I'd like us to build a single-seat passenger multicopter drone: open, electric, flown for fun by private owners over their own land. Figure on about 40 a year, built here and shipped complete. Owners look after them with ordinary hand tools, and they must be able to change batteries without taking the seat out.

It carries one pilot of 90 kg and should hover for 8 minutes. Aim for 120 kg empty with batteries, because four people lift it off the trailer. In flight trim it has to fit a 3.6 m square pad. With the propellers off it goes into a trailer bay 2.2 m wide, 2.3 m long and 1.2 m high. Stay at 88.8 V nominal, since that's what our chargers do. No single electrical fault may bring it down, and the pilot needs one stop control that cuts all drive power without any software. Design for a 3 g landing with the pilot aboard, 2,700 N forward from the shoulder straps, the pilot's full weight standing in front of the seat, and a 300 N shove where the flight control is mounted. It flies in dry weather, from light frost to summer heat, but it will stand outside in dew and dust.

Keep the build cost under €35,000 each, and all tooling together under €10,000. We're a normal light-engineering shop: lathes and mills, welding, sheet metal, printing, an electronics bench, a sewing corner. We also have the usual outside firms for castings, mouldings, composites, gears, springs, heat treatment and coatings. Show me the layout and the weak spots before we buy anything.

The designer's answer:

**What has to be lifted, and what may fail**

My mass estimate is 147 kg empty, so take-off is 237 kg, or 2,325 N. A 3 g landing puts 3 × 90 × 9.81 = 2,650 N through the seat. The fault rule matters most: no electrical fault may take away a whole corner of lift.

**1. Eight rotors at four corners.** Four single rotors are lighter, but losing one leaves a corner without lift. Eight separate rotors round the pilot could be 1.2 m across on the 3.6 m pad. Their motors would then stand 2.4 m apart, about 2.57 m over the drums, which is too wide for the 2.2 m trailer bay. So each corner carries one motor above and one below, turning opposite ways to cancel torque. The lower rotor works in the upper one's wake, and I accept that loss.

**2. The largest propeller that clears the nose.** Bought 54-inch propellers sweep a radius of 687 mm. With the axes 1,800 mm apart, 426 mm remains between facing tips, and the 390 mm end plates fit between them with about 19 mm per side in plan. Four discs of 1.48 m² need an ideal 2,325^1.5 / √(2 × 1.225 × 5.91) = 29.5 kW. At an estimated merit of 0.72 that is 41 kW at the shafts.

**3. Direct drive.** 41 kW / 8 at about 1,925 rpm is 25 N m per motor. A belt or gear stage would allow a smaller motor, but adds eight reducers to maintain. I choose outrunners of 36 N m rated and 50 N m peak.
- At 40 rpm/V they give 0.239 N m/A, so peak torque takes 209 A. The controllers are rated 220 A.
- Two 6004 bearings, 28 mm apart between centres, carry up to 690 N of thrust, against a static rating of about 5 kN.
- The aluminium bell is pressed into the steel magnet ring. Frost loosens that fit, so three 3 mm pins back it up: 50 N m / (3 × 77.5 mm) = 215 N each, or 30 MPa.

**4. Two straight booms.** Four separate arms would each need a heavy root joint. One tube across the nose and one behind the seat let left and right bending balance within the tube.
- At peak, 690 + 540 N acts 702 mm outside the sleeve's end. That is 863 N m, or 93 MPa in a 60 × 52 mm tube.
- Carbon weighs 2.1 kg a boom; the same tube in aluminium weighs 3.7 kg.
- Half the plies lie at 45° for twisting stiffness. I estimate the twisting mode at 36 Hz, above the 31 to 33 Hz of the rotors in hover.
- Aluminium sleeves protect the carbon under the split root clamps.

**5. A welded cage.** A moulded carbon tub would use up the tooling money. Steel tube with a 0.9 mm wall still weighs about 1.35 times as much as 2 mm aluminium of the same diameter. So the cage is 6061 tube: 40 mm arches and floor tubes, 35 mm rails, sills and main struts, and mostly 30 mm bracing. I allow about 105 MPa beside welds. The seat bar is 25 × 3 mm: the straps bend it to 133 MPa at mid-span with free ends, or 93 MPa at the welds with fixed ones. A 2 mm wall would give 124 MPa at those welds.

**6. The pilot sits over the batteries.** Four packs lie side by side with their middle at y = 930 mm; the midpoint between the booms is 950 mm. A folded 4 mm seat pan bridges them with 6.5 mm to spare and stands on two of the three floor ribs. A laced fabric sling settles on a 38 mm firm cushion, so the landing load bypasses the packs. They slide out through the tail.

**7. Four separate power channels.** Each 24-cell, 88.8 V pack feeds two motors at diagonal corners that turn opposite ways. A fault in one channel therefore stops two rotors at most and leaves every corner at least one. I estimate 32 N m for the remaining six in hover, within their rating. The stop button has four contacts, one in each pack's contactor circuit, with no software between.

**8. Dry electronics, cooled motors.** Three voting flight computers and a hub board sit in a gasketed printed box behind the seat, on soft buffers and with a membrane vent. Stick, display and switches share a sealed console behind the knee tube. Two cheeks brace its plate against a shove on the stick. The motors stay open for cooling.

**9. Cables out of the airflow.** Phase leads run under the side rails and inside the booms. Their 30 mm holes are in the booms' sides, near the neutral axis for lift bending. The supply leads to the front controllers lie along the floor pan's lips.

**Making, at 40 a year**
- Tubes: sawn, most of them notched with hole saws and vented with 3 mm holes for welding; arches and side rails are rolled.
- Plates and pans: laser-cut. Folded ones are 5052, which takes tight bends.
- Clamps: milled. Motor bases and bells: turned, then milled. Shafts, rings and spacers: turned.
- Box and console tubs: printed in PA12, so no moulds.
- Bought: stators, magnets, bearings, propellers, carbon tubes, packs, controllers, harness.

**Assembly and service**
1. Weld the floor frame and pans, then posts, rails, arches and end plates in a jig. Powder coat.
2. Fit feet, plugs and grommets, and stick the non-slip sheet to the footplate. Clamp on the booms, then the motor plates.
3. Build the motors on the bench. The bell, chilled to −40 °C, shrinks about 0.21 mm and drops into the ring, whose interference is 0.135 mm at most.
4. Mount motors, controllers, console and avionics. Slide in the packs, close the rear wall and tie the cables.
5. Fit cushion, sling and harness; propellers go on last.

To change packs, undo the rear wall's two screws and lift it out, unplug the packs and undo one screw on each. All four leave through one lane, so an inner pack comes out first. The seat stays in.

**Check against the brief**
- Pilot of 90 kg: to be tested. At an estimated 1,230 N a corner, peak thrust is 2.1 times the weight, and less once the packs sag and the changes below add weight.
- 8 minutes: to be tested. 80% of 25 Ah at an estimated 136 A gives 8.8 minutes, but about 7 if the lower rotors feel the full wake. At 7, the packs must grow by about 22%, or 10 kg, since they lift themselves too; their bay is full, so raise the seat 25 mm for them now, together with the arches; the thigh bar then meets the front controller plates, whose new shape has to be worked out. Every 10 kg of parachute, mesh and feet costs another half minute.
- 120 kg empty: missed, at about 147 kg. Packs, motor sets, controllers, propellers and booms alone weigh 84 kg, and eight minutes needs nearly all of the battery. Would you accept this if the packs come out before each lift, leaving 100 kg plus the parachute, mesh and damped feet named below?
- Pad: met, 3.17 × 3.27 m. Trailer bay: met in width and length, 1.97 × 2.07 m; the height, now 1.07 m, is to be checked with the higher arches and feet.
- 88.8 V: met.
- Pack change with the seat in: met. Hand tools: met for packs, propellers and motor changes; opening a motor's press fits is workshop work.
- Single electrical fault: to be tested, unmanned. Keep take-off under 266 kg with all changes in, or the remaining six rotors need more than their rated 36 N m. Stop without software: the circuit has none. The peak of 380 A is more than the packs' 250 A contactors carry for long, so they are specified to break 400 A at a full pack's 101 V; breaking that peak is to be tested.
- 3 g landing: missed at the feet. The pan holds, at about 85 MPa under a spread load against a minimum yield of about 160 MPa for 5052-H32, but with the weight midway between the booms each front foot sees 198 kg against a rating of 80 kg. Fit damped feet rated for at least 222 kg, which covers take-off at 266 kg; their stroke has to be worked out.
- Straps, 2,700 N: to be tested. With the other braces' 2 mm walls the back posts would reach 132 MPa if their ends turn freely and 78 MPa if fixed. So theirs are 4 mm: 81 MPa with free ends, or 102 MPa once the arches stand 100 mm higher.
- Standing pilot: to be tested. With lightening holes the footplate would see 93 MPa even if its whole length shared the load; without them it sees 49 MPa, again only if the whole length shares the load. It slopes 28° and gathers dew, so a gritted non-slip sheet covers all but its edges.
- 300 N at the stick: to be tested at the console lid.
- Frost, dew and dust: to be tested. The motors have only varnish and bearing lips.
- Summer heat: not shown. How hot the windings, controllers and sealed packs get in a full hover on a hot day has to be worked out, then measured.
- Cost and tooling: not costed. Parts, hours and jigs have to be priced against €35,000 a machine and €10,000 of tooling before you buy anything. The welded cage, flat laser parts, printed tubs and bought propellers serve both.

Other weak spots: the boom's twisting mode is close enough to rotor speed to need a shake test and balanced rotors. With a channel dead the rotors turn at 36 to 38 Hz, so the boom's plies and wall must be reworked to put that mode between them and the blades' 62 Hz, and its bending checked again. Headroom above the cushion is about 800 mm, too little for a tall pilot in a helmet. Raise the arches; they share the trailer bay's spare 130 mm with the feet, and the higher seat takes 25 mm of the gain, so a mock-up must show whether the rest is enough. Three needs are missed: the blades are unguarded, there is no parachute, and the cushion is the only landing stroke. Add mesh between pilot and blades, with a side that opens from within, and a rescue parachute, fired only after the stop button; the mesh's mounts and latch, and the parachute's weight and lowest useful height, have to be worked out. None of this proves airworthiness.

The model that follows doesn't yet have the larger packs, the higher seat and arches, the damped feet, the reworked booms, the mesh or the parachute. Build the first machine only when all are in, except the larger packs, which wait for its hover test. Hold the series until every test above is passed.

design.py (build123d, millimetres) builds the pieces and their assembly, and ends with product, the parts list, where each made piece names the folder of its shop programs. Its other words: bodies: what moves as one, the first standing still; joins: how the copies of a body hold; joints: a tree, each at 0 in the pose drawn; holds_by: the pair that keeps a setting, or hand, or load; cables: drawn only; order: each copy with the way it comes from, and how far; show: about six seconds of the product at work; carries: the load of its use; yearly: how many are made in a year; spec: the ratings, loads, sizes and flows of such a product; drives: what moves each axis; tools: tool points with their payload; balances: it walks, flies, swims or balances; tolerances: datums, sizes and fits that matter, by piece. Part 1 of 4:

FILE: design.py
"""Single-seat multicopter: a welded tube cage, two cross booms and four coaxial pairs of direct-drive rotors.

x points to the pilot's left, y rearward from the front boom, z up from the floor.
"""

import math
from dataclasses import dataclass, replace
from functools import cache

from build123d import *


X, Y, Z = Vector(1, 0, 0), Vector(0, 1, 0), Vector(0, 0, 1)
SIDES = {"left": 1, "right": -1}
UP = (Align.CENTER, Align.CENTER, Align.MIN)
DOWN = (Align.CENTER, Align.CENTER, Align.MAX)
CLEARANCE = {3: 3.4, 4: 4.5, 5: 5.5, 6: 6.6, 8: 9, 10: 11}
CLINCH_HOLE = {4: 5.4, 6: 8.7}
LEAD_IN, EDGE_BREAK, PIN_PRESS = 0.5, 0.3, 0.02

# Booms and clamps
HALF_SPAN, ROTOR_BASE = 900, 1900
FRONT_BOOM_Z, REAR_BOOM_Z = 390, 530
BOOM_D, BOOM_HALF = 60, 970
BOOM_WALL = 4
SLEEVE_D, SLEEVE_WALL, SLEEVE_HALF = 65, 2.3, 198
LOOM_HOLE, LOOM_BORE = 30, 26  # one motor pair's leads pass these, near the neutral axis
ROOT_HOLE_X, ROOT_HOLE_DIP = {"front": 160, "rear": 40}, {"front": 10, "rear": 0}  # the front ones lie outboard of the feet, and dip under the arches
CLAMP_LENGTH, CLAMP_BACK, CLAMP_THICK = 94, 41, 14
CLAMP_GAP, CLAMP_BOLT = 1, 39
CLAMP_PIN_D, CLAMP_PIN_LENGTH, BOOM_PIN_HOLE = 6, 16, 6.2
OUTER_CLAMP_X, NOSE_CLAMP_X, MOTOR_CLAMP_X = 186, 52, 42
TAIL_CLAMP_X = 98
MOTOR_PLATE_WIDTH, MOTOR_PLATE_LENGTH, MOTOR_PLATE_THICK, MOTOR_PLATE_CORNER = 102, 98, 4, 8
CENTRING_D, CENTRING_LENGTH, MOTOR_PLATE_BORE = 44, 3, 44.2  # centres a motor on its plate

# Motor; heights count from the face of its plate
MOTOR_D, MOTOR_TOP = 165, 71
BASE_D, BASE_FLANGE, BASE_BEVEL = 98, 12, 2
HUB_D, HUB_TOP, LIP_BORE = 53.95, 57, 37
BEARING_BORE, BEARING_D, BEARING_WIDTH = 20, 42, 12  # ball bearing 6004, sealed, with C3 clearance since both rings sit tight
JOURNAL_D, BEARING_SEAT = 20.01, 41.98  # 20 k6 and 42 N7
SPACER_LENGTH, INNER_SPACER, OUTER_SPACER = 16, (20.1, 26), (37, 41.9)  # bore and outside
GROOVE_D, GROOVE_WIDTH, CIRCLIP_THICK = 44.5, 1.85, 1.75  # DIN 472 42 x 1.75
MOTOR_SCREW_R, MOTOR_SCREW_ANGLES = 43, (60, 100, 240, 280)  # beside the boom
DRIVER_HOLE = 8  # lets the driver through to the opposite motor's screws
KEY_PIN_D, KEY_PIN_LENGTH, KEY_PIN_R, KEY_PIN_DEPTH = 4, 16, 31.5, 6
GUARD_D, GUARD_THICK, GUARD_WINDOW, GUARD_SPOKES, GUARD_SPOKE = 160, 2, (50, 76), 8, 5
STATOR_BORE, STATOR_BOSS_D, STATOR_D, STACK_Z, STACK = 54, 72, 148.6, 19, 42
STATOR_WINDOW, STATOR_SPOKE, YOKE_R, SLOTS, TOOTH, TOOTH_TIP = (36, 49), 6, 54, 24, 7, (2, 16)
COIL_R, COIL_WIDTH, COIL_END = (54.5, 72), 13, 3.5
POLES, MAGNET_THICK, MAGNET_WIDTH, MAGNET_Z, MAGNET_HEIGHT = 28, 2.5, 14, 18, 44
RING_Z, RING_TOP = 16, 68.5
RING_BORE, RING_LIP_BORE = 155, 153  # the ring's wall is the magnets' back iron
BELL_SPIGOT_D, BELL_SPIGOT_BORE, BELL_SPIGOT_Z, BELL_WEB_Z = 155.09, 149, 62.5, 66  # pressed into the ring
RING_PINS, RING_PIN_D, RING_PIN_LENGTH = 3, 3, 8  # cross pins in the ring carry the torque when frost loosens that press
BELL_SLOT_WIDTH, BELL_SLOT_DEPTH = 3.3, 5  # open slots in the bell's spigot go over those pins
BELL_HUB_D, PROP_SEAT, BELL_BEVEL = 74, 78, 1.5
BELL_WINDOW, BELL_SPOKE, BELL_FORKS, BELL_FORK_ANGLE, BELL_CORNER = (39, 74), 4, 6, 16, 3
BELL_BORE, BELL_BOSS_D, COLLAR_SINK_D, COLLAR_SINK = 21, 26.5, 30, 3.2
SHAFT_PRESS_D, COLLAR_D, COLLAR_THICK, SPIGOT_D, SPIGOT_TOP = 21.04, 29, 3, 19.95, 98
SHAFT_END, SHAFT_THREAD, SHAFT_PITCH, SHAFT_RELIEF_D, SHAFT_RELIEF_Z, SHAFT_STEP = -9, 16, 1.5, 13.7, 10.5, 13.5
THRUST_WASHER_D, THRUST_WASHER_THICK, SHAFT_NUT_HEIGHT = 26, 2, 16.4
JOURNAL_BAND, SEAT_BAND = (-0.008, 0.005), (-0.013, 0.012)  # k6 and N7, counted from the sizes as drawn
RING_BAND, BELL_SPIGOT_BAND, SPACER_MATCH = (-0.015, 0.015), (0, 0.03), 0.02
LOWER_BEARING_Z = BASE_FLANGE
SPACER_Z = LOWER_BEARING_Z + BEARING_WIDTH
UPPER_BEARING_Z = SPACER_Z + SPACER_LENGTH
BEARING_TOP = UPPER_BEARING_Z + BEARING_WIDTH
COLLAR_Z = PROP_SEAT - COLLAR_SINK
RING_PIN_Z = (BELL_SPIGOT_Z + RING_TOP) / 2

# Propeller; a blade's rows are radius, leading edge, trailing edge, thickness and pitch angle
PROP_HUB_D, PROP_HUB_HEIGHT, PROP_BORE, PROP_SCREWS, PROP_SCREW_R = 78, 26, 20, 6, 25
CAP_D, CAP_THICK, CAP_BORE = 76, 4, 20.5
BLADE = [(16, 32, -32, 22, 0), (48, 33, -33, 22, 5), (84, 37, -46, 19, 15), (128, 43, -65, 15, 22), (176, 46, -72, 13, 23), (235, 46, -69, 11.5, 20),
         (324, 45, -63, 10, 16), (422, 43, -57, 8.5, 13), (510, 41, -51, 7, 11), (578, 39, -47, 6, 10), (627, 34, -45, 5, 9), (659, 22, -43, 4, 9),
         (677, 2, -42, 3, 8), (686, -26, -41, 1.5, 8)]
BLADE_DROOP = 15  # at the tip, at rest
BLADE_CAMBER = 0.03

# Rotors: side, end, +1 above or -1 below the boom, +1 anticlockwise from above, and the angle at which the blades stand
ROTORS = {"front left upper": (1, "front", 1, -1, 38), "front left lower": (1, "front", -1, 1, 156),
          "front right upper": (-1, "front", 1, 1, 103), "front right lower": (-1, "front", -1, -1, 115),
          "rear right upper": (-1, "rear", 1, -1, 5), "rear right lower": (-1, "rear", -1, 1, 64),
          "rear left upper": (1, "rear", 1, 1, 98), "rear left lower": (1, "rear", -1, -1, 114)}
BOOM_CENTRE = {"front": Vector(0, 0, FRONT_BOOM_Z), "rear": Vector(0, ROTOR_BASE, REAR_BOOM_Z)}

# Cage
MAIN_D, RAIL_D, BRACE_D, BAR_D, STAY_D = 40, 35, 30, 25, 20
TUBE_WALL, VENT_D = 2, 3  # each closed tube is vented for welding
SLING_BAR_WALL = 3  # the two bars that carry the pilot
BACK_POST_WALL = 4  # the shoulder straps bend these posts
END_PLATE_HALF, END_PLATE_THICK, END_PLATE_CORNER = 195, 6, 8
NOSE_PLATE_BELOW, NOSE_PLATE_ABOVE = 80, 92
NOSE_EYE_D, NOSE_EYE_X, NOSE_EYE_Z = 14, 92, 10
NOSE_LOOM_HOLE = 32
TAIL_PLATE_BELOW, TAIL_PLATE_ABOVE, TAIL_WINDOW_HALF, TAIL_WINDOW_TOP = 85, 88, 82, 42
TAIL_EAR_D, TAIL_EAR_RISE = 40, 10  # two ears close the arches' slanted ends, and give their welds a land all round
NOSE_Y = CLAMP_BACK + END_PLATE_THICK
TAIL_Y = ROTOR_BASE - NOSE_Y
ARCH_X, ARCH_FOOT_Z, ARCH_RISE, ARCH_STRAIGHT = 133, 420, 49, 95
ARCH_BENDS = ((26, 1850), (74, 810))  # angle and radius
RAIL_END_X, RAIL_NOSE_Z, RAIL_TAIL_Z, RAIL_BEND = 173, 460, 596, (14, 6500)
TRIM = 30  # an end that meets a plate is made this much longer and cut back
SILL_X, SILL_Z, FLOOR_HALF = 220, 45, 243
KNEE_Y, BACK_Y = 590, 1400
RIB_Y = (690, 925, 1180)
NOSE_STRUT_END, TAIL_STRUT_END = (135, 335), (140, 505)  # x and z on the plates
NOSE_BRACE_Y, FORE_BRACE_Y, AFT_BRACE_Y = 285, 985, 1065
DASH_Y, BROW_Y, CROWN_Y, BACK_POST_Y, BACK_STAY_Y = 420, 958, 1255, 1325, 1560  # along the arches
NOSE_DIAGONAL_Y, CROWN_BRACE_Y = (118, 382), 1205
TAIL_TUBE_Y, CROWN_BRACE_X, TAIL_DIAGONAL_X = 1805, -85, (-75, 170)
SEAT_BAR_Z, SEAT_BAR_HALF, SEAT_BAR_SET, THIGH_BAR_Z = 828, 194, 22, 250
FOOT_BOSS_D, FOOT_BOSS_LENGTH, FOOT_D, FOOT_HEIGHT, FOOT_SEAT = 30, 21, 40, 12, 4
SHEET, SHEET_RADIUS = 2.5, 2.5
PLATE = 4  # whatever a hand or foot may lean on
PAN_HALF, PAN_Y, PAN_LIP, PAN_FRONT_HALF, PAN_FRONT_WALL = 201, (612, 1375), 24, 181, 40
REAR_WALL_HALF, REAR_WALL_HEIGHT, REAR_WINDOW_D, REAR_WINDOW_Z, REAR_WINDOW_X = 195, 94, 62, 50, (-154, -77, 77, 154)
REAR_WALL_FOOT, REAR_WALL_SCREW = 26, (115, -16)  # the wall comes off to let the packs out
PAN_Z, CORNER_RELIEF = SILL_Z + BRACE_D / 2, 1.5
FOOTPLATE_RUN = (45, 580)  # up the slope
GRIP_INSET, GRIP_THICK = 20, 0.8  # the non-slip sheet on the footplate
ANTENNA_PLATE, ANTENNA_AT = 104, (45, -32)
BELT_Y, BELT_Z, BELT_LEAN, BELT_RISE, BELT_WIDTH, BELT_THICK = 1025, 105, 24, 360, 48, 2
LUG_TOP, BELT_END_THICK, BELT_END_LENGTH = 125, 3, 45
STRAP_LOOP, STRAP_TAPER, STRAP_LENGTH = 25, (40, 90), 520  # the shoulder straps, drawn in and hung behind the seat back

# Seat
SEAT_HALF, CLOTH, SEAT_RECLINE, SEAT_TILT, SEAT_RADIUS, SEAT_GAP = 177, 2, 30, 7, 180, 22
EYELET_FROM_BAR, EYELET_PITCH, EYELET_BORE, EYELET_HOLE, EYELET_RIM, CORD_D = 40, 34, 8, 8.5, 14, 4
EYELETS = [EYELET_PITCH * (k - 4.5) for k in range(10)]
STRAP_X = 2 * EYELET_PITCH
SLIT_X, SLIT_FROM_BAR, SLIT_LENGTH, SLIT_WIDTH = 122, 470, 230, 40
BOLSTER_TOP, BOLSTER_KNEE, BOLSTER_FRONT = 220, (700, 405), 70
BOLSTER_WINDOW, BOLSTER_WINDOW_AT, BOLSTER_WINDOW_ANGLE = (190, 68), (905, 432), 25
SEAT_PAN_Y, SEAT_PAN_Z, SEAT_PAN_FLANGE, SEAT_PAN_RADIUS = (675, 995), 173, 28, 5  # bridges the packs, under the sling
SEAT_PAN_WINDOW_D, SEAT_PAN_WINDOW_PITCH, SEAT_PAN_WINDOW_DROP, CUSHION = 50, 70, 55, (350, 300, 38)

# Speed controllers and packs
ESC_WIDTH, ESC_LENGTH, ESC_BODY, ESC_SCREW_Y = 60, 130, 20, 35
ESC_FINS, ESC_FIN, ESC_FIN_THICK, ESC_HOOD, FAN_D, FAN_THICK = 13, 15, 1.5, 1, 50, 10
ESC_AT = {"front": ((50, -195), (114, -250)), "rear": ((56, 290), (120, 290))}  # from the node of post and brace, across and up
ESC_PLATE_Y = {"front": (-229, -130), "rear": (242, 338)}  # where the plates lie on the posts
ESC_PLATE_LAP = 6
PLUG_WIDTH, PLUG_THICK, PLUG_LENGTH, PLUG_NOSE, PLUG_POLE = 34, 16, 26, (26, 10, 10), 7
SIGNAL_SOCKET_X, SIGNAL_SOCKET = 24, (10, 8, 10)
PACK_WIDTH, PACK_LENGTH, PACK_HEIGHT, PACK_LUG, PACK_LUG_THICK = 92, 630, 104, 22, 6
PACK_PIN_D, PACK_PIN_LENGTH, PACK_PIN_X, PACK_PIN_Z, PACK_PIN_HOLE = 8, 14, 25, 20, 8.5  # two pins hold a pack's nose in the pan's front wall
PACK_SOCKET_Z, PACK_SIGNAL_X, PACK_GRIP, PACK_GRIP_Y = {"front": 30, "rear": 84}, 32, (72, 26, 18), 280
PACK_X, PACK_Y = (-141, -47, 47, 141), 930
PACK_SCREW_Y = (PACK_LENGTH + PACK_LUG) / 2


@dataclass(frozen=True)
class Case:
    """A printed tub under a flat lid: the tub's outside sizes, the lid's thickness, the screws along width and length, and the height of the glands."""
    width: float
    length: float
    height: float
    lid: float
    screws: tuple
    gland_z: float


CASE_WALL, CASE_CORNER, RIM_WIDTH, RIM_DEPTH, INSERT_D, INSERT_LENGTH, INSERT_HOLE_DEPTH = 3, 6.5, 17.5, 10, 5, 6, 8
SEAL_INSET, SEAL_WIDTH, SEAL_THICK, SEAL_GROOVE = 13, 4, 4, (5, 2.7)  # the lid squeezes the foam by a third
BOSS_D, BOSS_TOP, TAPPING_HOLE, TAPPING_DEPTH = 8, 10, 2.3, 8.5
GLAND_THREAD, GLAND_THREAD_LENGTH, GLAND_HEIGHT, GLAND_FLATS, GLAND_NUT, GLAND_PITCH, GLAND_PLAY = 20, 8, 27, 24, 3, 5.2, 0.5  # M20 x 1.5
BREATHER_THREAD, BREATHER_NUT = 12, 2.8  # M12 x 1.5; lets the barometers feel the air outside

# Avionics box, behind the seat back; its y runs up the back posts
AVIONICS_BOX, AVIONICS_Z, AVIONICS_DROP = Case(180, 180, 52, 3, (3, 3), 27), 675, 20  # it hangs low on its shelf, clear of the crown brace
SHELF_HALF_HEIGHT, SHELF_LAP, SHELF_HOLE_X, SHELF_HOLE_D = 54, 6, (-142, -54, 0, 54, 142), 40
BUFFER_D, BUFFER_HEIGHT, BUFFER_STUD, BUFFERS = 15, 15, 10, [(x, y) for x in (-100, 100) for y in (-44, 44)]
EAR_WIDTH, EAR_THICK = 20, 4
BOARD_WIDTH, BOARD_LENGTH, BOARD_THICK, BOARD_Y = 140, 92, 1.6, -20
BOARD_HOLE_D, BOARD_HOLES = 3.2, [(side * x, y) for side in (-1, 1) for x, y in ((65, -41), (65, 41), (34, -28), (24, 41))]
CHANNEL_X, PORT_X, PORT_Y = (51, 17, -17, -51), 7, (-33, -22)  # each power channel has a gland, and four sockets behind it
COMPUTER_X, COMPUTER_Y, COMPUTER_PORT_Y = (48, 0, -48), 50, 40
COMPUTER, COMPUTER_FLANGE, COMPUTER_SCREW = (30, 34, 15), (46, 34, 2), 19
LAMP_Y, LAMP_WINDOW, WINDOW_CORNER, PANE_THICK, PANE_LAP = 24, (124, 20), 4, 2, 8  # shows the hub board's lamps
UNIT_SCREW = 12  # small units take two M3 screws this far from their middle
ANTENNA_D, ANTENNA_HEIGHT, RANGE_SENSOR, RANGE_SENSOR_AT = 56, 11, (36, 22, 18), (-150, 1330)

# Console, behind the knee tube and no lower than it, so that the legs pass beneath
CONSOLE, CONSOLE_Y, CONSOLE_DROP = Case(240, 90, 46, 4, (4, 2), 21), 655, 8  # its floor lies so far under the tube's axis
CONSOLE_PLATE_HALF, CHEEK_X, CHEEK_LENGTH, CHEEK_TIP, CHEEK_TOP = 134, 127, 46, 6, 14  # two cheeks brace its plate on the tube
CONSOLE_SCREWS = [(x, y) for x in (-65, 65) for y in (-33, 33)]
STICK_X, STICK_BUSH, STICK_BALL, STICK_STEM, STICK_GATE, STICK_THROW = -32, 40, 28, 10, 20, 18
SWITCH_THREAD, SWITCH_THREAD_LENGTH, SWITCH_HOLE, SWITCH_DEPTH = 16, 9.5, 16.2, 34
SWITCHES = {"Stop button": (84, 0), "Key switch": (-88, -16), "Arming switch": (-88, 16)}
SHROUD_D, SHROUD_BORE, SHROUD_HEIGHT, SHROUD_FLOOR, SHROUD_SLOT = 42, 36, 36, 1.5, (18, 22)  # a fist or a knee stops on its rim, above the stop button
DISPLAY, DISPLAY_X, DISPLAY_TILT, DISPLAY_CABLE_HOLE = (60, 44, 8), 28, 25, 10

# Cables
SUPPLY_D, PHASE_D, SIGNAL_D, PHASE_PITCH, BUNDLE_PITCH = 9, 7.5, 4, 7.7, 4.3
TROUGH_PITCH, TROUGH_TIE_Y = 10, (655, 1090, 1200)
TIE_SLOT, TIE_SLOT_Z = (8, 3), 12.5  # in the pan's lips
TRIM_WALL, TRIM_DEPTH, TRIM_RUNS, TRIM_TOE_IN = 1, 6, (12, 18), 2.5  # an edge trim where the supply leads leave each lip; the lowest lead turns in round it
LOOM_D, RAIL_TIE_Y = 25, {"front": (340, 210), "rear": (1640, 1730)}
TRUNK_D, TRUNK_Z, TRUNK_TIE_Z = 17, (490, 235), (440, 268)
RISER_D, RISER_TIE_Z, ANTENNA_TIE_Z = 10, (400, 165), (880, 960)
ROOT_RUN, PHASE_LEAVE = {"front": 85, "rear": 105}, {"front": 10, "rear": 50}  # straight runs into the booms and out of the phase plugs
PHASE_KNEE = {"front": ((42, 24), (58, 37)), "rear": ((62, 2), (66, 4))}  # up and inboard from there to each bundle's turn
CROSSING_X, CROSSING_Y, CROSSING_Z = 115, 1345, {1: 102, -1: 72}  # the front feeds pass each other behind the packs
FRONT_DROP, REAR_DROP, FRONT_SIGNAL_DROP, REAR_SIGNAL_DROP = (27, 22, 106, 96), (42, 32), (24, 60), 25  # straight runs out of the controllers, lane by lane
TRUNK_BRANCH, RISER_TURN = (172, 1405, 212), 75  # where the rear controllers' cables leave the trunk, and the console's turn down
TIE_WIDTH, TIE_THICK, TIE_PLAY = 4.8, 1.3, 0.5
TROUGH_X, TROUGH_Z = PAN_HALF - SHEET - SUPPLY_D / 2, PAN_Z + TIE_SLOT_Z + TIE_SLOT[1] / 2 + SUPPLY_D / 2


def sin(degrees):
    return math.sin(math.radians(degrees))


def cos(degrees):
    return math.cos(math.radians(degrees))


def polar(r, degrees):
    return r * cos(degrees), r * sin(degrees)


def solve(f, low, high):
    """Where f changes its sign between low and high."""
    rising = f(high) > 0
    for _ in range(40):
        middle = (low + high) / 2
        low, high = (low, middle) if (f(middle) > 0) == rising else (middle, high)
    return middle


def frame(origin, x, z):
    """A plane with its x along x, and its z as near to z as that allows."""
    x = x.normalized()
    return Plane(origin, x_dir=x, z_dir=z - x * z.dot(x))


def at(plane, x=0, y=0, z=0):
    return plane.origin + plane.x_dir * x + plane.y_dir * y + plane.z_dir * z


# ---------------------------------------------------------------- The cage's tubes

@dataclass(frozen=True, eq=False)
class Tube:
    """A tube of the cage. It starts along its plane's x and bends toward its y; each leg is a length and a radius, 0 if straight."""
    d: float
    plane: Plane
    legs: tuple
    notched: tuple = ()  # the tubes that it is notched to
    faced: tuple = ()  # the y of the plates that it is cut off against
    wall: float = TUBE_WALL

    @property
    def length(self):
        return sum(length for length, _ in self.legs)

    def station(self, s):
        """Point and heading of the centre line, s from its start."""
        x = y = turn = 0
        for k, (length, radius) in enumerate(self.legs):
            run = s if k == len(self.legs) - 1 else min(s, length)
            if radius:
                x += radius * (math.sin(turn + run / radius) - math.sin(turn))
                y -= radius * (math.cos(turn + run / radius) - math.cos(turn))
                turn += run / radius
            else:
                x, y = x + run * math.cos(turn), y + run * math.sin(turn)
            s -= run
        return at(self.plane, x, y), self.plane.x_dir * math.cos(turn) + self.plane.y_dir * math.sin(turn)

    def nearest(self, point, s=None):
        """How far along the centre line it comes nearest to the point."""
        if s is None:
            s = min((self.length * k / 8 for k in range(9)), key=lambda s: (self.station(s)[0] - point).length)
        for _ in range(4):
            here, heading = self.station(s)
            s += (point - here).dot(heading)
        return s

    def node(self, x=None, y=None, z=None):
        """The point of the centre line that has this x, y or z."""
        axis, value = next((axis, value) for axis, value in ((X, x), (Y, y), (Z, z)) if value is not None)
        return self.station(solve(lambda s: self.station(s)[0].dot(axis) - value, 0, self.length))[0]

    def heading(self, point):
        return self.station(self.nearest(point))[1]


def straight(d, start, end, *notched, faced=(), up=None):
    run = end - start
    up = up or (-Y if abs(run.normalized().Z) > 0.9 else Z)
    return Tube(d, frame(start, run, up), ((run.length + TRIM * len(faced), 0),), notched, faced)


def arch(side):
    heading = Vector(0, cos(ARCH_RISE), sin(ARCH_RISE))
    plane = frame(Vector(side * ARCH_X, NOSE_Y, ARCH_FOOT_Z) - heading * TRIM, heading, -X)
    legs = ((TRIM + ARCH_STRAIGHT, 0), *((math.radians(angle) * radius, radius) for angle, radius in ARCH_BENDS))
    open_ended = Tube(MAIN_D, plane, (*legs, (500, 0)))
    last = open_ended.nearest(open_ended.node(y=TAIL_Y)) - sum(length for length, _ in legs)
    return Tube(MAIN_D, plane, (*legs, (round(last) + TRIM, 0)), faced=(NOSE_Y, TAIL_Y))


def side_rail(side):
    nose, tail = Vector(side * RAIL_END_X, NOSE_Y, RAIL_NOSE_Z), Vector(side * RAIL_END_X, TAIL_Y, RAIL_TAIL_Z)
    chord, (angle, radius) = (tail - nose).normalized(), RAIL_BEND
    end = ((tail - nose).length / 2 - radius * sin(angle / 2)) / cos(angle / 2) + TRIM
    heading = chord * cos(angle / 2) + X * side * sin(angle / 2)
    return Tube(RAIL_D, frame(nose - heading * TRIM, heading, chord.cross(X * -side)), ((end, 0), (math.radians(angle) * radius, radius), (end, 0)), faced=(NOSE_Y, TAIL_Y))


def across(d, point, *notched, up=Z):
    """A cross tube from the right side to this point on the left."""
    return straight(d, Vector(-point.X, point.Y, point.Z), point, *notched, up=up)


def both(piece):
    return tuple(f"{piece} {hand}-1" for hand in SIDES)


def lay_out_cage():
    """Every tube by the name of its copy, in the product's frame."""
    cage = {f"Floor tube-{k}": across(MAIN_D, Vector(FLOOR_HALF, y, SILL_Z)) for k, y in ((1, KNEE_Y), (2, BACK_Y))}
    for k, (hand, side) in enumerate(SIDES.items(), 1):
        front, rear = Vector(side * SILL_X, KNEE_Y, SILL_Z), Vector(side * SILL_X, BACK_Y, SILL_Z)
        sill, bow, rail = f"Sill-{k}", f"Arch-{k}", f"Side rail {hand}-1"
        knee_post, nose_strut, rear_post, back_post = (f"{piece} {hand}-1" for piece in ("Knee post", "Nose strut", "Rear post", "Back post"))
        cage[sill], cage[bow], cage[rail] = straight(RAIL_D, front, rear, "Floor tube-1", "Floor tube-2"), arch(side), side_rail(side)
        knee, shoulder = cage[rail].node(y=KNEE_Y), cage[rail].node(y=BACK_Y)
        cage[knee_post] = straight(BRACE_D, front, knee, "Floor tube-1", sill, rail, "Knee tube-1")
        cage[nose_strut] = straight(RAIL_D, front, Vector(side * NOSE_STRUT_END[0], NOSE_Y, NOSE_STRUT_END[1]), "Floor tube-1", knee_post, faced=(NOSE_Y,))
        cage[f"Nose brace {hand}-1"] = straight(BRACE_D, cage[nose_strut].node(y=NOSE_BRACE_Y), knee, nose_strut, rail, knee_post, "Knee tube-1")
        cage[f"Fore brace {hand}-1"] = straight(BRACE_D, cage[sill].node(y=FORE_BRACE_Y), knee, sill, rail, knee_post, "Knee tube-1")
        cage[rear_post] = straight(RAIL_D, rear, shoulder, "Floor tube-2", sill, rail)
        cage[f"Aft brace {hand}-1"] = straight(BRACE_D, cage[sill].node(y=AFT_BRACE_Y), shoulder, sill, rail, rear_post)
        cage[f"Tail strut {hand}-1"] = straight(RAIL_D, rear, Vector(side * TAIL_STRUT_END[0], TAIL_Y, TAIL_STRUT_END[1]), "Floor tube-2", rear_post, faced=(TAIL_Y,))
        cage[f"Dash strut {hand}-1"] = straight(BRACE_D, knee, cage[bow].node(y=DASH_Y), rail, "Knee tube-1", bow)
        cage[back_post] = straight(BRACE_D, shoulder, cage[bow].node(y=BACK_POST_Y), rail, bow)
        cage[f"Back stay {hand}-1"] = straight(BRACE_D, shoulder, cage[bow].node(y=BACK_STAY_Y), rail, back_post, bow)
    for k, y in enumerate(RIB_Y, 1):
        cage[f"Floor rib-{k}"] = across(BRACE_D, Vector(SILL_X, y, SILL_Z), "Sill-1", "Sill-2")
    for k, y in enumerate((DASH_Y, BROW_Y, CROWN_Y), 1):
        node = cage["Arch-1"].node(y=y)
        cage[f"Roof tube-{k}"] = across(BRACE_D, node, "Arch-1", "Arch-2", up=X.cross(cage["Arch-1"].heading(node)))
    cage["Knee tube-1"] = across(BRACE_D, cage["Side rail left-1"].node(y=KNEE_Y), *both("Side rail"))
    cage["Tail tube-1"] = across(BRACE_D, cage["Tail strut left-1"].node(y=TAIL_TUBE_Y), *both("Tail strut"))
    cage["Thigh bar-1"] = across(BAR_D, cage["Knee post left-1"].node(z=THIGH_BAR_Z), *both("Knee post"))
    cage["Seat bar-1"] = across(BAR_D, Vector(SEAT_BAR_HALF, cage["Back post left-1"].node(z=SEAT_BAR_Z).Y - SEAT_BAR_SET, SEAT_BAR_Z), *both("Back post"))
    cage["Nose diagonal-1"] = straight(BRACE_D, cage["Arch-2"].node(y=NOSE_DIAGONAL_Y[0]), cage["Arch-1"].node(y=NOSE_DIAGONAL_Y[1]), "Arch-1", "Arch-2")
    cage["Tail diagonal-1"] = straight(STAY_D, cage["Tail tube-1"].node(x=TAIL_DIAGONAL_X[0]), cage["Floor tube-2"].node(x=TAIL_DIAGONAL_X[1]), "Tail tube-1", "Floor tube-2")
    cage["Crown brace-1"] = straight(BAR_D, cage["Tail tube-1"].node(x=CROWN_BRACE_X), cage["Arch-1"].node(y=CROWN_BRACE_Y), "Tail tube-1", "Arch-1")
    for bar in ("Thigh bar-1", "Seat bar-1"):
        cage[bar] = replace(cage[bar], wall=SLING_BAR_WALL)
    for post in both("Back post"):
        cage[post] = replace(cage[post], wall=BACK_POST_WALL)
    return cage


CAGE = lay_out_cage()


def stand_off(tube, chord, s, point, way):
    """How far a straight notch on the line through point must move along the tube so that it just meets a curved chord."""
    inward = tube.plane.x_dir * math.copysign(1, tube.length / 2 - tube.nearest(point))
    from_line = lambda p: (p - point).cross(way).length - chord.d / 2
    from_chord = lambda p: (p - chord.station(chord.nearest(p, s))[0]).length - chord.d / 2
    end = tube.station(tube.nearest(point))[0]
    gaps = []
    for angle in range(0, 360, 20):
        rim = end + (tube.plane.y_dir * cos(angle) + tube.plane.z_dir * sin(angle)) * (tube.d / 2 - 0.2)
        deepest = min(range(-20, 30, 2), key=lambda t: from_line(rim + inward * t))
        if from_line(rim + inward * deepest) < -1:
            leaves = lambda f: solve(lambda t: f(rim + inward * t), deepest, 90)
            gaps.append(leaves(from_chord) - leaves(from_line))
    return inward * max(gaps)


@cache
def notches(name):
    """The hole saw's passes through this tube, in its own frame: where each starts, its way, its diameter and its depth."""
    tube, passes = CAGE[name], []
    for other in (CAGE[copy] for copy in tube.notched):
        t = min((0, tube.length), key=lambda t: (other.station(other.nearest(tube.station(t)[0]))[0] - tube.station(t)[0]).length)
        for _ in range(30):
            s = other.nearest(tube.station(t)[0])
            t = tube.nearest(other.station(s)[0], t)
        point, way = other.station(s)
        skew = tube.plane.x_dir.cross(way).length
        reach = round((tube.d + other.d * math.sqrt(1 - min(skew, 1) ** 2)) / 2 / skew + 6)
        if len(other.legs) > 1:
            inward = tube.plane.x_dir * math.copysign(1, tube.length / 2 - t)
            s = other.nearest(point + inward * (other.d / 2 / skew * 0.8), s)
            seat, way = other.station(s)
            point = seat + way * (point - seat).dot(way)
            point += stand_off(tube, other, s, point, way)
        if s < other.length / 2:  # the saw runs toward the other tube's nearer end, and stops there
            way, s = -way, other.length - s
        start = point - way * reach
        local = tube.plane.to_local_coords
        passes.append((local(start), local(start + way) - local(start), other.d, reach + min(reach, other.length - s)))
    return passes


def end_faces(name):
    """The planes of the plates against which this tube is cut off, in its own frame; their normals point into the tube."""
    tube = CAGE[name]
    local = tube.plane.to_local_coords
    return [Plane(local(tube.node(y=y)), z_dir=local(tube.plane.origin + (Y if y == NOSE_Y else -Y))) for y in tube.faced]


def vent(name):
    """Where the vent is drilled into a closed tube's -z side, in its own frame; open-ended tubes have none."""
    if name.startswith(("Floor tube", "Seat bar")):
        return None
    tube = CAGE[name]
    return Vector(tube.length / 2 + 8 if len(tube.legs) == 1 else tube.legs[0][0] - 10, 0, -tube.d / 2)


def cage_tube(name):
    tube = CAGE[name]
    with BuildPart() as part:
        with BuildLine() as centre:
            point, heading = Vector(), X
            for length, radius in tube.legs:
                leg = JernArc(point, heading, radius, math.degrees(length / radius)) if radius else Line(point, point + heading * length)
                point, heading = leg @ 1, leg % 1
        with BuildSketch(Plane.YZ):
            Circle(tube.d / 2)
            Circle(tube.d / 2 - tube.wall, mode=Mode.SUBTRACT)
        sweep(path=centre.wire()) if len(tube.legs) > 1 else extrude(amount=tube.length)
        for face in end_faces(name):
            with Locations(face):
                Box(3 * tube.d, 3 * tube.d, 2 * TRIM, align=DOWN, mode=Mode.SUBTRACT)
        for start, way, d, depth in notches(name):
            with Locations(Plane(start, z_dir=way)):
                Cylinder(d / 2 + 0.01, depth, align=UP, mode=Mode.SUBTRACT)
        if vent(name):
            with Locations(vent(name)):
                Cylinder(VENT_D / 2, 4 * tube.wall, mode=Mode.SUBTRACT)
    return part.part


def make_floor_tube():
    return cage_tube("Floor tube-1")


def make_sill():
    return cage_tube("Sill-1")


def make_arch():
    return cage_tube("Arch-1")


def make_side_rail_left():
    return cage_tube("Side rail left-1")


def make_side_rail_right():
    return cage_tube("Side rail right-1")


def make_knee_post_left():
    return cage_tube("Knee post left-1")


def make_knee_post_right():
    return cage_tube("Knee post right-1")


def make_nose_strut_left():
    return cage_tube("Nose strut left-1")


def make_nose_strut_right():
    return cage_tube("Nose strut right-1")


def make_nose_brace_left():
    return cage_tube("Nose brace left-1")


def make_nose_brace_right():
    return cage_tube("Nose brace right-1")


def make_fore_brace_left():
    return cage_tube("Fore brace left-1")


def make_fore_brace_right():
    return cage_tube("Fore brace right-1")


def make_rear_post_left():
    return cage_tube("Rear post left-1")


def make_rear_post_right():
    return cage_tube("Rear post right-1")


def make_aft_brace_left():
    return cage_tube("Aft brace left-1")


def make_aft_brace_right():
    return cage_tube("Aft brace right-1")


def make_tail_strut_left():
    return cage_tube("Tail strut left-1")


def make_tail_strut_right():
    return cage_tube("Tail strut right-1")


def make_dash_strut_left():
    return cage_tube("Dash strut left-1")


def make_dash_strut_right():
    return cage_tube("Dash strut right-1")


def make_back_post_left():
    return cage_tube("Back post left-1")


def make_back_post_right():
    return cage_tube("Back post right-1")


def make_back_stay_left():
    return cage_tube("Back stay left-1")


def make_back_stay_right():
    return cage_tube("Back stay right-1")


def make_floor_rib():
    return cage_tube("Floor rib-1")


def make_roof_tube():
    return cage_tube("Roof tube-2")


def make_knee_tube():
    return cage_tube("Knee tube-1")


def make_tail_tube():
    return cage_tube("Tail tube-1")


def make_thigh_bar():
    return cage_tube("Thigh bar-1")


def make_seat_bar():
    return cage_tube("Seat bar-1")


def make_nose_diagonal():
    return cage_tube("Nose diagonal-1")


def make_tail_diagonal():
    return cage_tube("Tail diagonal-1")


def make_crown_brace():
    return cage_tube("Crown brace-1")


# ---------------------------------------------------------------- Plates and brackets of the cage

def pair(x, y=0):
    return [(-x, y), (x, y)]


def clamp_holes(*xs):
    return [point for x in xs for y in (-CLAMP_BOLT, CLAMP_BOLT) for point in pair(x, y)]


NOSE_LOOM_Z = -(NOSE_Y - END_PLATE_THICK / 2) * math.tan(math.radians(ROOT_HOLE_DIP["front"]))


def make_nose_plate():
    with BuildPart() as plate:
        with BuildSketch():
            with Locations((0, (NOSE_PLATE_ABOVE - NOSE_PLATE_BELOW) / 2)):
                RectangleRounded(2 * END_PLATE_HALF, NOSE_PLATE_ABOVE + NOSE_PLATE_BELOW, END_PLATE_CORNER)
            with Locations(*pair(NOSE_EYE_X, NOSE_EYE_Z)):
                Circle(NOSE_EYE_D / 2, mode=Mode.SUBTRACT)
            with Locations(*pair(ROOT_HOLE_X["front"], NOSE_LOOM_Z)):
                Circle(NOSE_LOOM_HOLE / 2, mode=Mode.SUBTRACT)
            with Locations(*clamp_holes(NOSE_CLAMP_X, OUTER_CLAMP_X)):
                Circle(CLEARANCE[8] / 2, mode=Mode.SUBTRACT)
        extrude(amount=END_PLATE_THICK)
    return plate.part


def make_tail_plate():
    with BuildPart() as plate:
        with BuildSketch() as outline:
            with Locations((0, -TAIL_PLATE_BELOW)):
                Rectangle(2 * END_PLATE_HALF, TAIL_PLATE_ABOVE + TAIL_PLATE_BELOW, align=UP[1:])
                Rectangle(2 * TAIL_WINDOW_HALF, TAIL_WINDOW_TOP + TAIL_PLATE_BELOW, align=UP[1:], mode=Mode.SUBTRACT)
            with Locations(*pair(ARCH_X, TAIL_PLATE_ABOVE + TAIL_EAR_RISE - TAIL_EAR_D / 2)):
                Circle(TAIL_EAR_D / 2)
            fillet(outline.vertices(), END_PLATE_CORNER)
            with Locations(*clamp_holes(TAIL_CLAMP_X, OUTER_CLAMP_X)):
                Circle(CLEARANCE[8] / 2, mode=Mode.SUBTRACT)
        extrude(amount=END_PLATE_THICK)
    return plate.part


def make_foot_boss():
    centre = SILL_Z - FOOT_HEIGHT
    with BuildPart() as boss:
        Cylinder(FOOT_BOSS_D / 2, FOOT_BOSS_LENGTH, align=UP)
        chamfer(boss.edges().group_by(Axis.Z)[0], LEAD_IN)
        Cylinder(3, FOOT_BOSS_LENGTH, align=UP, mode=Mode.SUBTRACT)  # M6
        with Locations(Plane((0, 0, centre), z_dir=X)):
            Cylinder(MAIN_D / 2 + 0.01, 2 * FOOT_BOSS_D, mode=Mode.SUBTRACT)
        with Locations(Plane((0, 0, centre), z_dir=Y)):
            Cylinder(RAIL_D / 2 + 0.01, FOOT_BOSS_D, align=UP, mode=Mode.SUBTRACT)
    return boss.part


NOSE_STRUT = CAGE["Nose strut left-1"]
NOSE_SLOPE = frame(Vector(0, KNEE_Y, SILL_Z), X, NOSE_STRUT.plane.x_dir.cross(X))  # through both struts; its y runs down the slope
BACK_POST = CAGE["Back post left-1"]
BACK_PLANE = frame(BACK_POST.node(z=AVIONICS_Z) - X * BACK_POST.node(z=AVIONICS_Z).X, -X, BACK_POST.plane.x_dir.cross(X))  # through both posts; its z points rearward


def footplate_half(run):
    """Half the width between the nose struts, so far up the slope."""
    way = NOSE_STRUT.plane.x_dir
    along = math.sqrt(1 - way.X ** 2)
    return SILL_X + (run * way.X - RAIL_D / 2) / along


def slope_sheet(inset, thick):
    """A sheet between the nose struts, inset so far from the footplate's edges."""
    with BuildPart() as sheet:
        with BuildSketch() as outline:
            low, high = FOOTPLATE_RUN[0] + inset, FOOTPLATE_RUN[1] - inset
            Polygon(*pair(footplate_half(high) - inset, -high), *pair(footplate_half(low) - inset, -low)[::-1], align=None)
            fillet(outline.vertices(), END_PLATE_CORNER)
        extrude(amount=thick)
    return sheet.part


def make_footplate():
    return slope_sheet(0, PLATE)


def make_footplate_grip():
    return slope_sheet(GRIP_INSET, GRIP_THICK)


def make_avionics_shelf():
    way = BACK_POST.plane.x_dir
    half = lambda y: BACK_POST.node(z=AVIONICS_Z).X + y * way.X / math.sqrt(1 - way.X ** 2) + SHELF_LAP
    with BuildPart() as shelf:
        with BuildSketch() as outline:
            Polygon(*pair(half(-SHELF_HALF_HEIGHT), -SHELF_HALF_HEIGHT), *pair(half(SHELF_HALF_HEIGHT), SHELF_HALF_HEIGHT)[::-1], align=None)
            fillet(outline.vertices(), SHELF_LAP)
            with Locations(*[(x, 0) for x in SHELF_HOLE_X]):
                SlotOverall(2 * SHELF_HOLE_D, SHELF_HOLE_D, rotation=90, mode=Mode.SUBTRACT)
            with Locations(*BUFFERS):
                Circle(CLEARANCE[4] / 2, mode=Mode.SUBTRACT)
        extrude(amount=PLATE)
    return shelf.part


def controller_bay(end, hand):
    """The plane that touches a post and its brace from inside: origin at their node, y up the post, z inboard. Also the way along x, and the angle, of the brace."""
    post, brace = (CAGE[f"{piece} {hand}-1"] for piece in (("Knee post", "Nose brace") if end == "front" else ("Rear post", "Tail strut")))
    node = post.station(post.length if end == "front" else 0)[0]
    inboard = post.plane.x_dir.cross(brace.plane.x_dir).normalized()
    inboard *= math.copysign(1, -inboard.X * SIDES[hand])
    plane = Plane(node + inboard * post.d / 2, x_dir=post.plane.x_dir.cross(inboard), z_dir=inboard)
    return plane, math.copysign(1, plane.x_dir.Y * (-1 if end == "front" else 1)), post.plane.x_dir.get_angle(brace.plane.x_dir)


def brace_reach(end, y):
    """How far from the post a controller plate reaches at this height, to lap the brace."""
    angle = controller_bay(end, "left")[2]
    return (abs(y) * sin(angle) + ESC_PLATE_LAP) / cos(angle), y


def controller_plate(end, corners):
    with BuildPart() as plate:
        with BuildSketch() as outline:
            Polygon(*corners, align=None)
            fillet(outline.vertices(), ESC_PLATE_LAP / 2)
            with Locations(*[(x, y + dy) for x, y in ESC_AT[end] for dy in (-ESC_SCREW_Y, ESC_SCREW_Y)]):
                Circle(CLEARANCE[5] / 2, mode=Mode.SUBTRACT)
        extrude(amount=SHEET)
    return plate.part


def make_front_controller_plate():
    """It stands between the pilot's leg and both controllers, steps down over the lower one for its leads, and clears the thigh bar."""
    (low, high), ((near, _), (far, middle)) = ESC_PLATE_Y["front"], ESC_AT["front"]
    inner, step, outer = near - ESC_WIDTH / 2, (near + far) / 2, far + ESC_WIDTH / 2
    bottom, top = middle - ESC_LENGTH / 2, middle + ESC_LENGTH / 2
    return controller_plate("front", [(-ESC_PLATE_LAP, low), (inner, low), (inner, bottom), (outer, bottom), brace_reach("front", low), brace_reach("front", top),
                                      (step, top), (step, high), (-ESC_PLATE_LAP, high)])


def make_rear_controller_plate():
    low, high = ESC_PLATE_Y["rear"]
    return controller_plate("rear", [(-ESC_PLATE_LAP, low), brace_reach("rear", low), brace_reach("rear", high), (-ESC_PLATE_LAP, high)])


def make_antenna_plate():
    with BuildPart() as plate:
        with BuildSketch():
            RectangleRounded(ANTENNA_PLATE, ANTENNA_PLATE, END_PLATE_CORNER / 2)
            with Locations(*pair(UNIT_SCREW, -UNIT_SCREW)):
                Circle(CLEARANCE[3] / 2, mode=Mode.SUBTRACT)
        extrude(amount=PLATE)
    return plate.part


def make_console_plate():
    """Its origin lies under the console's middle, and its front edge on the knee tube."""
    front = KNEE_Y + math.sqrt((BRACE_D / 2) ** 2 - CONSOLE_DROP ** 2) - CONSOLE_Y
    with BuildPart() as plate:
        with BuildSketch() as outline:
            with Locations((0, front)):
                Rectangle(2 * CONSOLE_PLATE_HALF, CONSOLE.length / 2 - front, align=UP[1:])
            fillet(outline.vertices().group_by(Axis.Y)[-1], 2 * END_PLATE_CORNER)
            with Locations(*CONSOLE_SCREWS):
                Circle(CLEARANCE[4] / 2, mode=Mode.SUBTRACT)
        extrude(amount=PLATE)
    return plate.part


def make_console_cheek():
    """Its origin is the knee tube's axis, and its x runs rearward."""
    with BuildPart() as cheek:
        with BuildSketch():
            Polygon((0, -CONSOLE_DROP), (CHEEK_LENGTH, -CONSOLE_DROP), (CHEEK_LENGTH, CHEEK_TIP - CONSOLE_DROP), (BRACE_D / 2, CHEEK_TOP), (0, CHEEK_TOP), align=None)
            Circle(BRACE_D / 2 + 0.05, mode=Mode.SUBTRACT)
        extrude(amount=PLATE)
    return cheek.part


def make_belt_lug():
    """A gusset in the V of fore brace, sill and aft brace. Its origin is the belt's bolt, and its x runs rearward."""
    def flank(piece, z):
        brace = CAGE[f"{piece} left-1"].plane
        lean = brace.x_dir.Y / brace.x_dir.Z
        return brace.origin.Y + (z - SILL_Z) * lean - math.copysign(BRACE_D / 2 * math.hypot(1, lean), lean) - BELT_Y, z - BELT_Z

    low = SILL_Z + RAIL_D / 2
    with BuildPart() as lug:
        with BuildSketch():
            Polygon(flank("Fore brace", low), flank("Aft brace", low), flank("Aft brace", LUG_TOP), flank("Fore brace", LUG_TOP), align=None)
            Circle(CLEARANCE[10] / 2, mode=Mode.SUBTRACT)
        extrude(amount=PLATE)
    return lug.part


def channel(width, height, sheet, radius, one_wall=False):
    """The section of a folded U that stands on y = 0; with one_wall only its wall at +x is folded."""
    shift = radius + sheet + CORNER_RELIEF if one_wall else 0
    with BuildSketch() as section:
        with Locations((-shift / 2, height)):
            RectangleRounded(width + shift, 2 * height, radius + sheet)
            RectangleRounded(width + shift - 2 * sheet, 2 * (height - sheet), radius, mode=Mode.SUBTRACT)
        Rectangle(width, height, align=UP[1:], mode=Mode.INTERSECT)
    return section.sketch


PAN_LENGTH, PAN_MIDDLE = PAN_Y[1] - PAN_Y[0], sum(PAN_Y) / 2
REAR_WALL_SCREWS = pair(*REAR_WALL_SCREW)
PAN_NUTS = [*[(x, PACK_Y + PACK_SCREW_Y - PAN_MIDDLE) for x in PACK_X], *[(x, PAN_LENGTH / 2 + y) for x, y in REAR_WALL_SCREWS]]
PAN_HOLES = [*[(point, CLINCH_HOLE[6]) for point in PAN_NUTS], *[((RANGE_SENSOR_AT[0] + x, y), CLEARANCE[3]) for x, y in pair(UNIT_SCREW, RANGE_SENSOR_AT[1] - PAN_MIDDLE)]]
PAN_PIN_HOLES = [(x + dx, z) for x in PACK_X for dx, z in pair(PACK_PIN_X, SHEET + PACK_PIN_Z)]

def make_floor_pan():
    corner = SHEET + SHEET_RADIUS + CORNER_RELIEF
    with BuildPart() as pan:
        with BuildSketch(Plane.XZ.offset(-PAN_LENGTH / 2)):
            add(channel(2 * PAN_HALF, PAN_LIP, SHEET, SHEET_RADIUS))
        extrude(amount=PAN_LENGTH - corner)
        with BuildSketch(Plane((0, 0, 0), x_dir=-Y, z_dir=-X)):
            add(channel(PAN_LENGTH, PAN_FRONT_WALL, SHEET, SHEET_RADIUS, one_wall=True))
        extrude(amount=PAN_FRONT_HALF, both=True)
        with BuildSketch(Plane.XZ.offset(PAN_LENGTH / 2)):
            with Locations(*PAN_PIN_HOLES):
                Circle(PACK_PIN_HOLE / 2)
        extrude(amount=-SHEET, mode=Mode.SUBTRACT)
        with BuildSketch(Plane.YZ):
            with Locations(*[(y - PAN_MIDDLE, TIE_SLOT_Z) for y in TROUGH_TIE_Y]):
                RectangleRounded(*TIE_SLOT, 1)
        extrude(amount=PAN_HALF, both=True, mode=Mode.SUBTRACT)
        with BuildSketch():
            for point, d in PAN_HOLES:
                with Locations(point):
                    Circle(d / 2)
        extrude(amount=SHEET, mode=Mode.SUBTRACT)
    return pan.part


def make_rear_wall():
    """Its origin is the middle of its rear lower edge; its foot points forward."""
    with BuildPart() as wall:
        with BuildSketch(Plane.YZ):
            with Locations((-REAR_WALL_FOOT / 2, 0)):
                add(channel(REAR_WALL_FOOT, REAR_WALL_HEIGHT, SHEET, SHEET_RADIUS, one_wall=True))
        extrude(amount=REAR_WALL_HALF, both=True)
        with BuildSketch(Plane.XZ):
            with Locations(*[(x, REAR_WINDOW_Z) for x in REAR_WINDOW_X]):
                Circle(REAR_WINDOW_D / 2)
        extrude(amount=SHEET, mode=Mode.SUBTRACT)
        with Locations(*REAR_WALL_SCREWS):
            Cylinder(CLEARANCE[6] / 2, SHEET, align=UP, mode=Mode.SUBTRACT)
    return wall.part


SEAT_PAN_HALF, SEAT_PAN_LENGTH, SEAT_PAN_LEG = PAN_HALF + PLATE, SEAT_PAN_Y[1] - SEAT_PAN_Y[0], SEAT_PAN_Z + PLATE - PAN_Z
SEAT_PAN_WINDOWS = [SEAT_PAN_WINDOW_PITCH * (k - 1.5) for k in range(4)]


def make_seat_pan():
    """A bridge over the packs. Its legs lap the floor pan's lips and stand on two floor ribs; its flanges stiffen it and hold the cushion."""
    corner = PLATE + SEAT_PAN_RADIUS + CORNER_RELIEF
    with BuildPart() as pan:
        with BuildSketch(Plane((0, 0, PLATE), x_dir=X, z_dir=Y)):
            add(channel(2 * SEAT_PAN_HALF, SEAT_PAN_LEG, PLATE, SEAT_PAN_RADIUS))
        extrude(amount=SEAT_PAN_LENGTH / 2 - corner, both=True)
        with BuildSketch(Plane.YZ):
            add(channel(SEAT_PAN_LENGTH, SEAT_PAN_FLANGE, PLATE, SEAT_PAN_RADIUS))
        extrude(amount=SEAT_PAN_HALF - corner, both=True)
        with BuildSketch(Plane.YZ):
            with Locations(*[(y, PLATE - SEAT_PAN_WINDOW_DROP) for y in SEAT_PAN_WINDOWS]):
                Circle(SEAT_PAN_WINDOW_D / 2)
        extrude(amount=SEAT_PAN_HALF, both=True, mode=Mode.SUBTRACT)
    return pan.part


# ---------------------------------------------------------------- Booms and clamps

# Holes through one wall: x, the side that they are drilled from, diameter. +y faces the cage.
ROOT_WAY = {end: Vector(0, cos(dip), -sin(dip)) for end, dip in ROOT_HOLE_DIP.items()}
SLEEVE_HOLES = {end: [*[(side * x, ROOT_WAY[end], LOOM_HOLE) for side in (1, -1)], (OUTER_CLAMP_X, -Y, BOOM_PIN_HOLE)] for end, x in ROOT_HOLE_X.items()}
BOOM_HOLES = {end: [*SLEEVE_HOLES[end], *[hole for side in (1, -1) for hole in ((side * HALF_SPAN, rearward, LOOM_HOLE), (side * (HALF_SPAN - MOTOR_CLAMP_X), Z, BOOM_PIN_HOLE))]]
              for end, rearward in (("front", Y), ("rear", -Y))}


def drilled_tube(d, wall, half, wall_holes):
    with BuildPart() as tube:
        with BuildSketch(Plane.YZ):
            Circle(d / 2)
            Circle(d / 2 - wall, mode=Mode.SUBTRACT)
        extrude(amount=half, both=True)
        for x, side, hole in wall_holes:
            with Locations(Plane(X * x, z_dir=side)):
                Cylinder(hole / 2, d, align=UP, mode=Mode.SUBTRACT)
    return tube.part


# Wall and crossed plies keep a pod's twisting on its boom above the rotors' frequency in hover, and below their blades'.
def make_front_boom():
    return drilled_tube(BOOM_D, BOOM_WALL, BOOM_HALF, BOOM_HOLES["front"])


def make_rear_boom():
    return drilled_tube(BOOM_D, BOOM_WALL, BOOM_HALF, BOOM_HOLES["rear"])


def make_boom_sleeve():
    return drilled_tube(SLEEVE_D, SLEEVE_WALL, SLEEVE_HALF, SLEEVE_HOLES["front"])


def make_tail_sleeve():
    return drilled_tube(SLEEVE_D, SLEEVE_WALL, SLEEVE_HALF, SLEEVE_HOLES["rear"])


def clamp_half(bore):
    """Half of a split clamp: the boom's axis is z, the bolts run along y."""
    with BuildPart() as half:
        with BuildSketch():
            with Locations((0, CLAMP_GAP / 2)):
                Rectangle(CLAMP_LENGTH, CLAMP_BACK - CLAMP_GAP / 2, align=UP[1:])
            Circle(bore / 2, mode=Mode.SUBTRACT)
        extrude(amount=CLAMP_THICK / 2, both=True)
        chamfer(half.edges().filter_by(GeomType.CIRCLE), EDGE_BREAK)
        with BuildSketch(Plane.XZ):
            with Locations(*pair(CLAMP_BOLT)):
                Circle(CLEARANCE[8] / 2)
            Circle((CLAMP_PIN_D - PIN_PRESS) / 2)
        extrude(amount=-CLAMP_BACK, mode=Mode.SUBTRACT)
    return half.part


def make_root_clamp():
    return clamp_half(SLEEVE_D)


def make_motor_clamp():
    return clamp_half(BOOM_D)


MOTOR_SCREWS = [polar(MOTOR_SCREW_R, angle) for angle in MOTOR_SCREW_ANGLES]
DRIVER_HOLES = [(x, -y) for x, y in MOTOR_SCREWS]
PROP_HOLES = [polar(PROP_SCREW_R, 360 * (k + 0.5) / PROP_SCREWS) for k in range(PROP_SCREWS)]


def make_motor_plate():
    with BuildPart() as plate:
        with BuildSketch():
            RectangleRounded(MOTOR_PLATE_WIDTH, MOTOR_PLATE_LENGTH, MOTOR_PLATE_CORNER)
            Circle(MOTOR_PLATE_BORE / 2, mode=Mode.SUBTRACT)
            with Locations(*clamp_holes(MOTOR_CLAMP_X)):
                Circle(CLEARANCE[8] / 2, mode=Mode.SUBTRACT)
            with Locations(*MOTOR_SCREWS, *DRIVER_HOLES):
                Circle(CLEARANCE[6] / 2, mode=Mode.SUBTRACT)
        extrude(amount=MOTOR_PLATE_THICK)
    return plate.part


# ---------------------------------------------------------------- Motor and propeller

def turned(profile):
    """A solid of revolution about z, from its corners as diameter and height."""
    with BuildPart() as part:
        with BuildSketch(Plane.XZ):
            Polygon(*[(d / 2, z) for d, z in profile], align=None)
        revolve(axis=Axis.Z)
    return part.part


def bush(bore, outside, low, high, edge=EDGE_BREAK):
    c = 2 * edge
    return turned([(bore + c, low), (outside - c, low), (outside, low + edge), (outside, high - edge), (outside - c, high), (bore + c, high), (bore, high - edge), (bore, low + edge)])


def spoked_windows(radii, spokes, width, corner, first):
    """The windows between straight spokes, of which one lies at the angle first."""
    with BuildSketch() as windows:
        Circle(radii[1])
        Circle(radii[0], mode=Mode.SUBTRACT)
        with PolarLocations(radii[1] / 2, spokes, first):
            Rectangle(radii[1] + 2, width, mode=Mode.SUBTRACT)
        fillet(windows.vertices(), corner)
    return windows.sketch


def make_motor_base():
    c = 2 * LEAD_IN
    with BuildPart() as base:
        add(turned([(LIP_BORE + c, -CENTRING_LENGTH), (CENTRING_D - c, -CENTRING_LENGTH), (CENTRING_D, LEAD_IN - CENTRING_LENGTH), (CENTRING_D, 0),
                    (BASE_D - 2 * BASE_BEVEL, 0), (BASE_D, BASE_BEVEL), (BASE_D, BASE_FLANGE - LEAD_IN), (BASE_D - c, BASE_FLANGE), (HUB_D, BASE_FLANGE),
                    (HUB_D, HUB_TOP - LEAD_IN), (HUB_D - c, HUB_TOP), (BEARING_SEAT + c, HUB_TOP), (BEARING_SEAT, HUB_TOP - LEAD_IN), (BEARING_SEAT, BEARING_TOP + GROOVE_WIDTH),
                    (GROOVE_D, BEARING_TOP + GROOVE_WIDTH), (GROOVE_D, BEARING_TOP), (BEARING_SEAT, BEARING_TOP), (BEARING_SEAT, LOWER_BEARING_Z), (LIP_BORE, LOWER_BEARING_Z),
                    (LIP_BORE, LEAD_IN - CENTRING_LENGTH)]))
        with Locations(*MOTOR_SCREWS):
            Cylinder(3, BASE_FLANGE, align=UP, mode=Mode.SUBTRACT)  # M6
        with Locations(*DRIVER_HOLES):
            Cylinder(DRIVER_HOLE / 2, BASE_FLANGE, align=UP, mode=Mode.SUBTRACT)
        with Locations((KEY_PIN_R, 0)):
            Cylinder((KEY_PIN_D - PIN_PRESS) / 2, BASE_FLANGE, align=UP, mode=Mode.SUBTRACT)
    return base.part


def make_motor_guard():
    with BuildPart() as guard:
        with BuildSketch():
            Circle(GUARD_D / 2)
            Circle(HUB_D / 2 + 0.3, mode=Mode.SUBTRACT)
            add(spoked_windows(GUARD_WINDOW, GUARD_SPOKES, GUARD_SPOKE, BELL_CORNER, 180 / GUARD_SPOKES), mode=Mode.SUBTRACT)
            with Locations(*MOTOR_SCREWS, *DRIVER_HOLES):
                Circle(DRIVER_HOLE / 2, mode=Mode.SUBTRACT)
            with Locations((KEY_PIN_R, 0)):
                Circle(KEY_PIN_D / 2 + 0.15, mode=Mode.SUBTRACT)
        extrude(amount=GUARD_THICK)
    return guard.part


def make_inner_spacer():
    return bush(*INNER_SPACER, 0, SPACER_LENGTH)


def make_outer_spacer():
    return bush(*OUTER_SPACER, 0, SPACER_LENGTH)


def make_motor_shaft():
    c, root = 2 * LEAD_IN, SHAFT_THREAD - 1.6 * SHAFT_PITCH
    return turned([(0, SHAFT_END), (root, SHAFT_END), (SHAFT_THREAD, SHAFT_END + 0.8 * SHAFT_PITCH), (SHAFT_THREAD, SHAFT_RELIEF_Z), (SHAFT_RELIEF_D, SHAFT_RELIEF_Z),
                   (SHAFT_RELIEF_D, SHAFT_STEP), (JOURNAL_D - c, SHAFT_STEP), (JOURNAL_D, SHAFT_STEP + LEAD_IN), (JOURNAL_D, BEARING_TOP + 1), (SHAFT_PRESS_D, BEARING_TOP + 2),
                   (SHAFT_PRESS_D, COLLAR_Z), (COLLAR_D, COLLAR_Z), (COLLAR_D, COLLAR_Z + COLLAR_THICK), (SPIGOT_D, COLLAR_Z + COLLAR_THICK),
                   (SPIGOT_D, SPIGOT_TOP - 2 * LEAD_IN), (SPIGOT_D - 2 * c, SPIGOT_TOP), (0, SPIGOT_TOP)])


RING_PIN_HOLES = [Plane((*polar(MOTOR_D / 2, 360 * k / RING_PINS), RING_PIN_Z), z_dir=(*polar(-1, 360 * k / RING_PINS), 0)) for k in range(RING_PINS)]


def make_rotor_ring():
    c = 2 * LEAD_IN
    with BuildPart() as ring:
        add(turned([(RING_LIP_BORE + c, RING_Z), (MOTOR_D - c, RING_Z), (MOTOR_D, RING_Z + LEAD_IN), (MOTOR_D, RING_TOP - LEAD_IN), (MOTOR_D - c, RING_TOP),
                    (RING_BORE + c, RING_TOP), (RING_BORE, RING_TOP - LEAD_IN), (RING_BORE, MAGNET_Z), (RING_LIP_BORE, MAGNET_Z), (RING_LIP_BORE, RING_Z + LEAD_IN)]))
        with Locations(*RING_PIN_HOLES):
            Cylinder((RING_PIN_D - PIN_PRESS) / 2, 2 * RING_PIN_LENGTH, mode=Mode.SUBTRACT)
    return ring.part
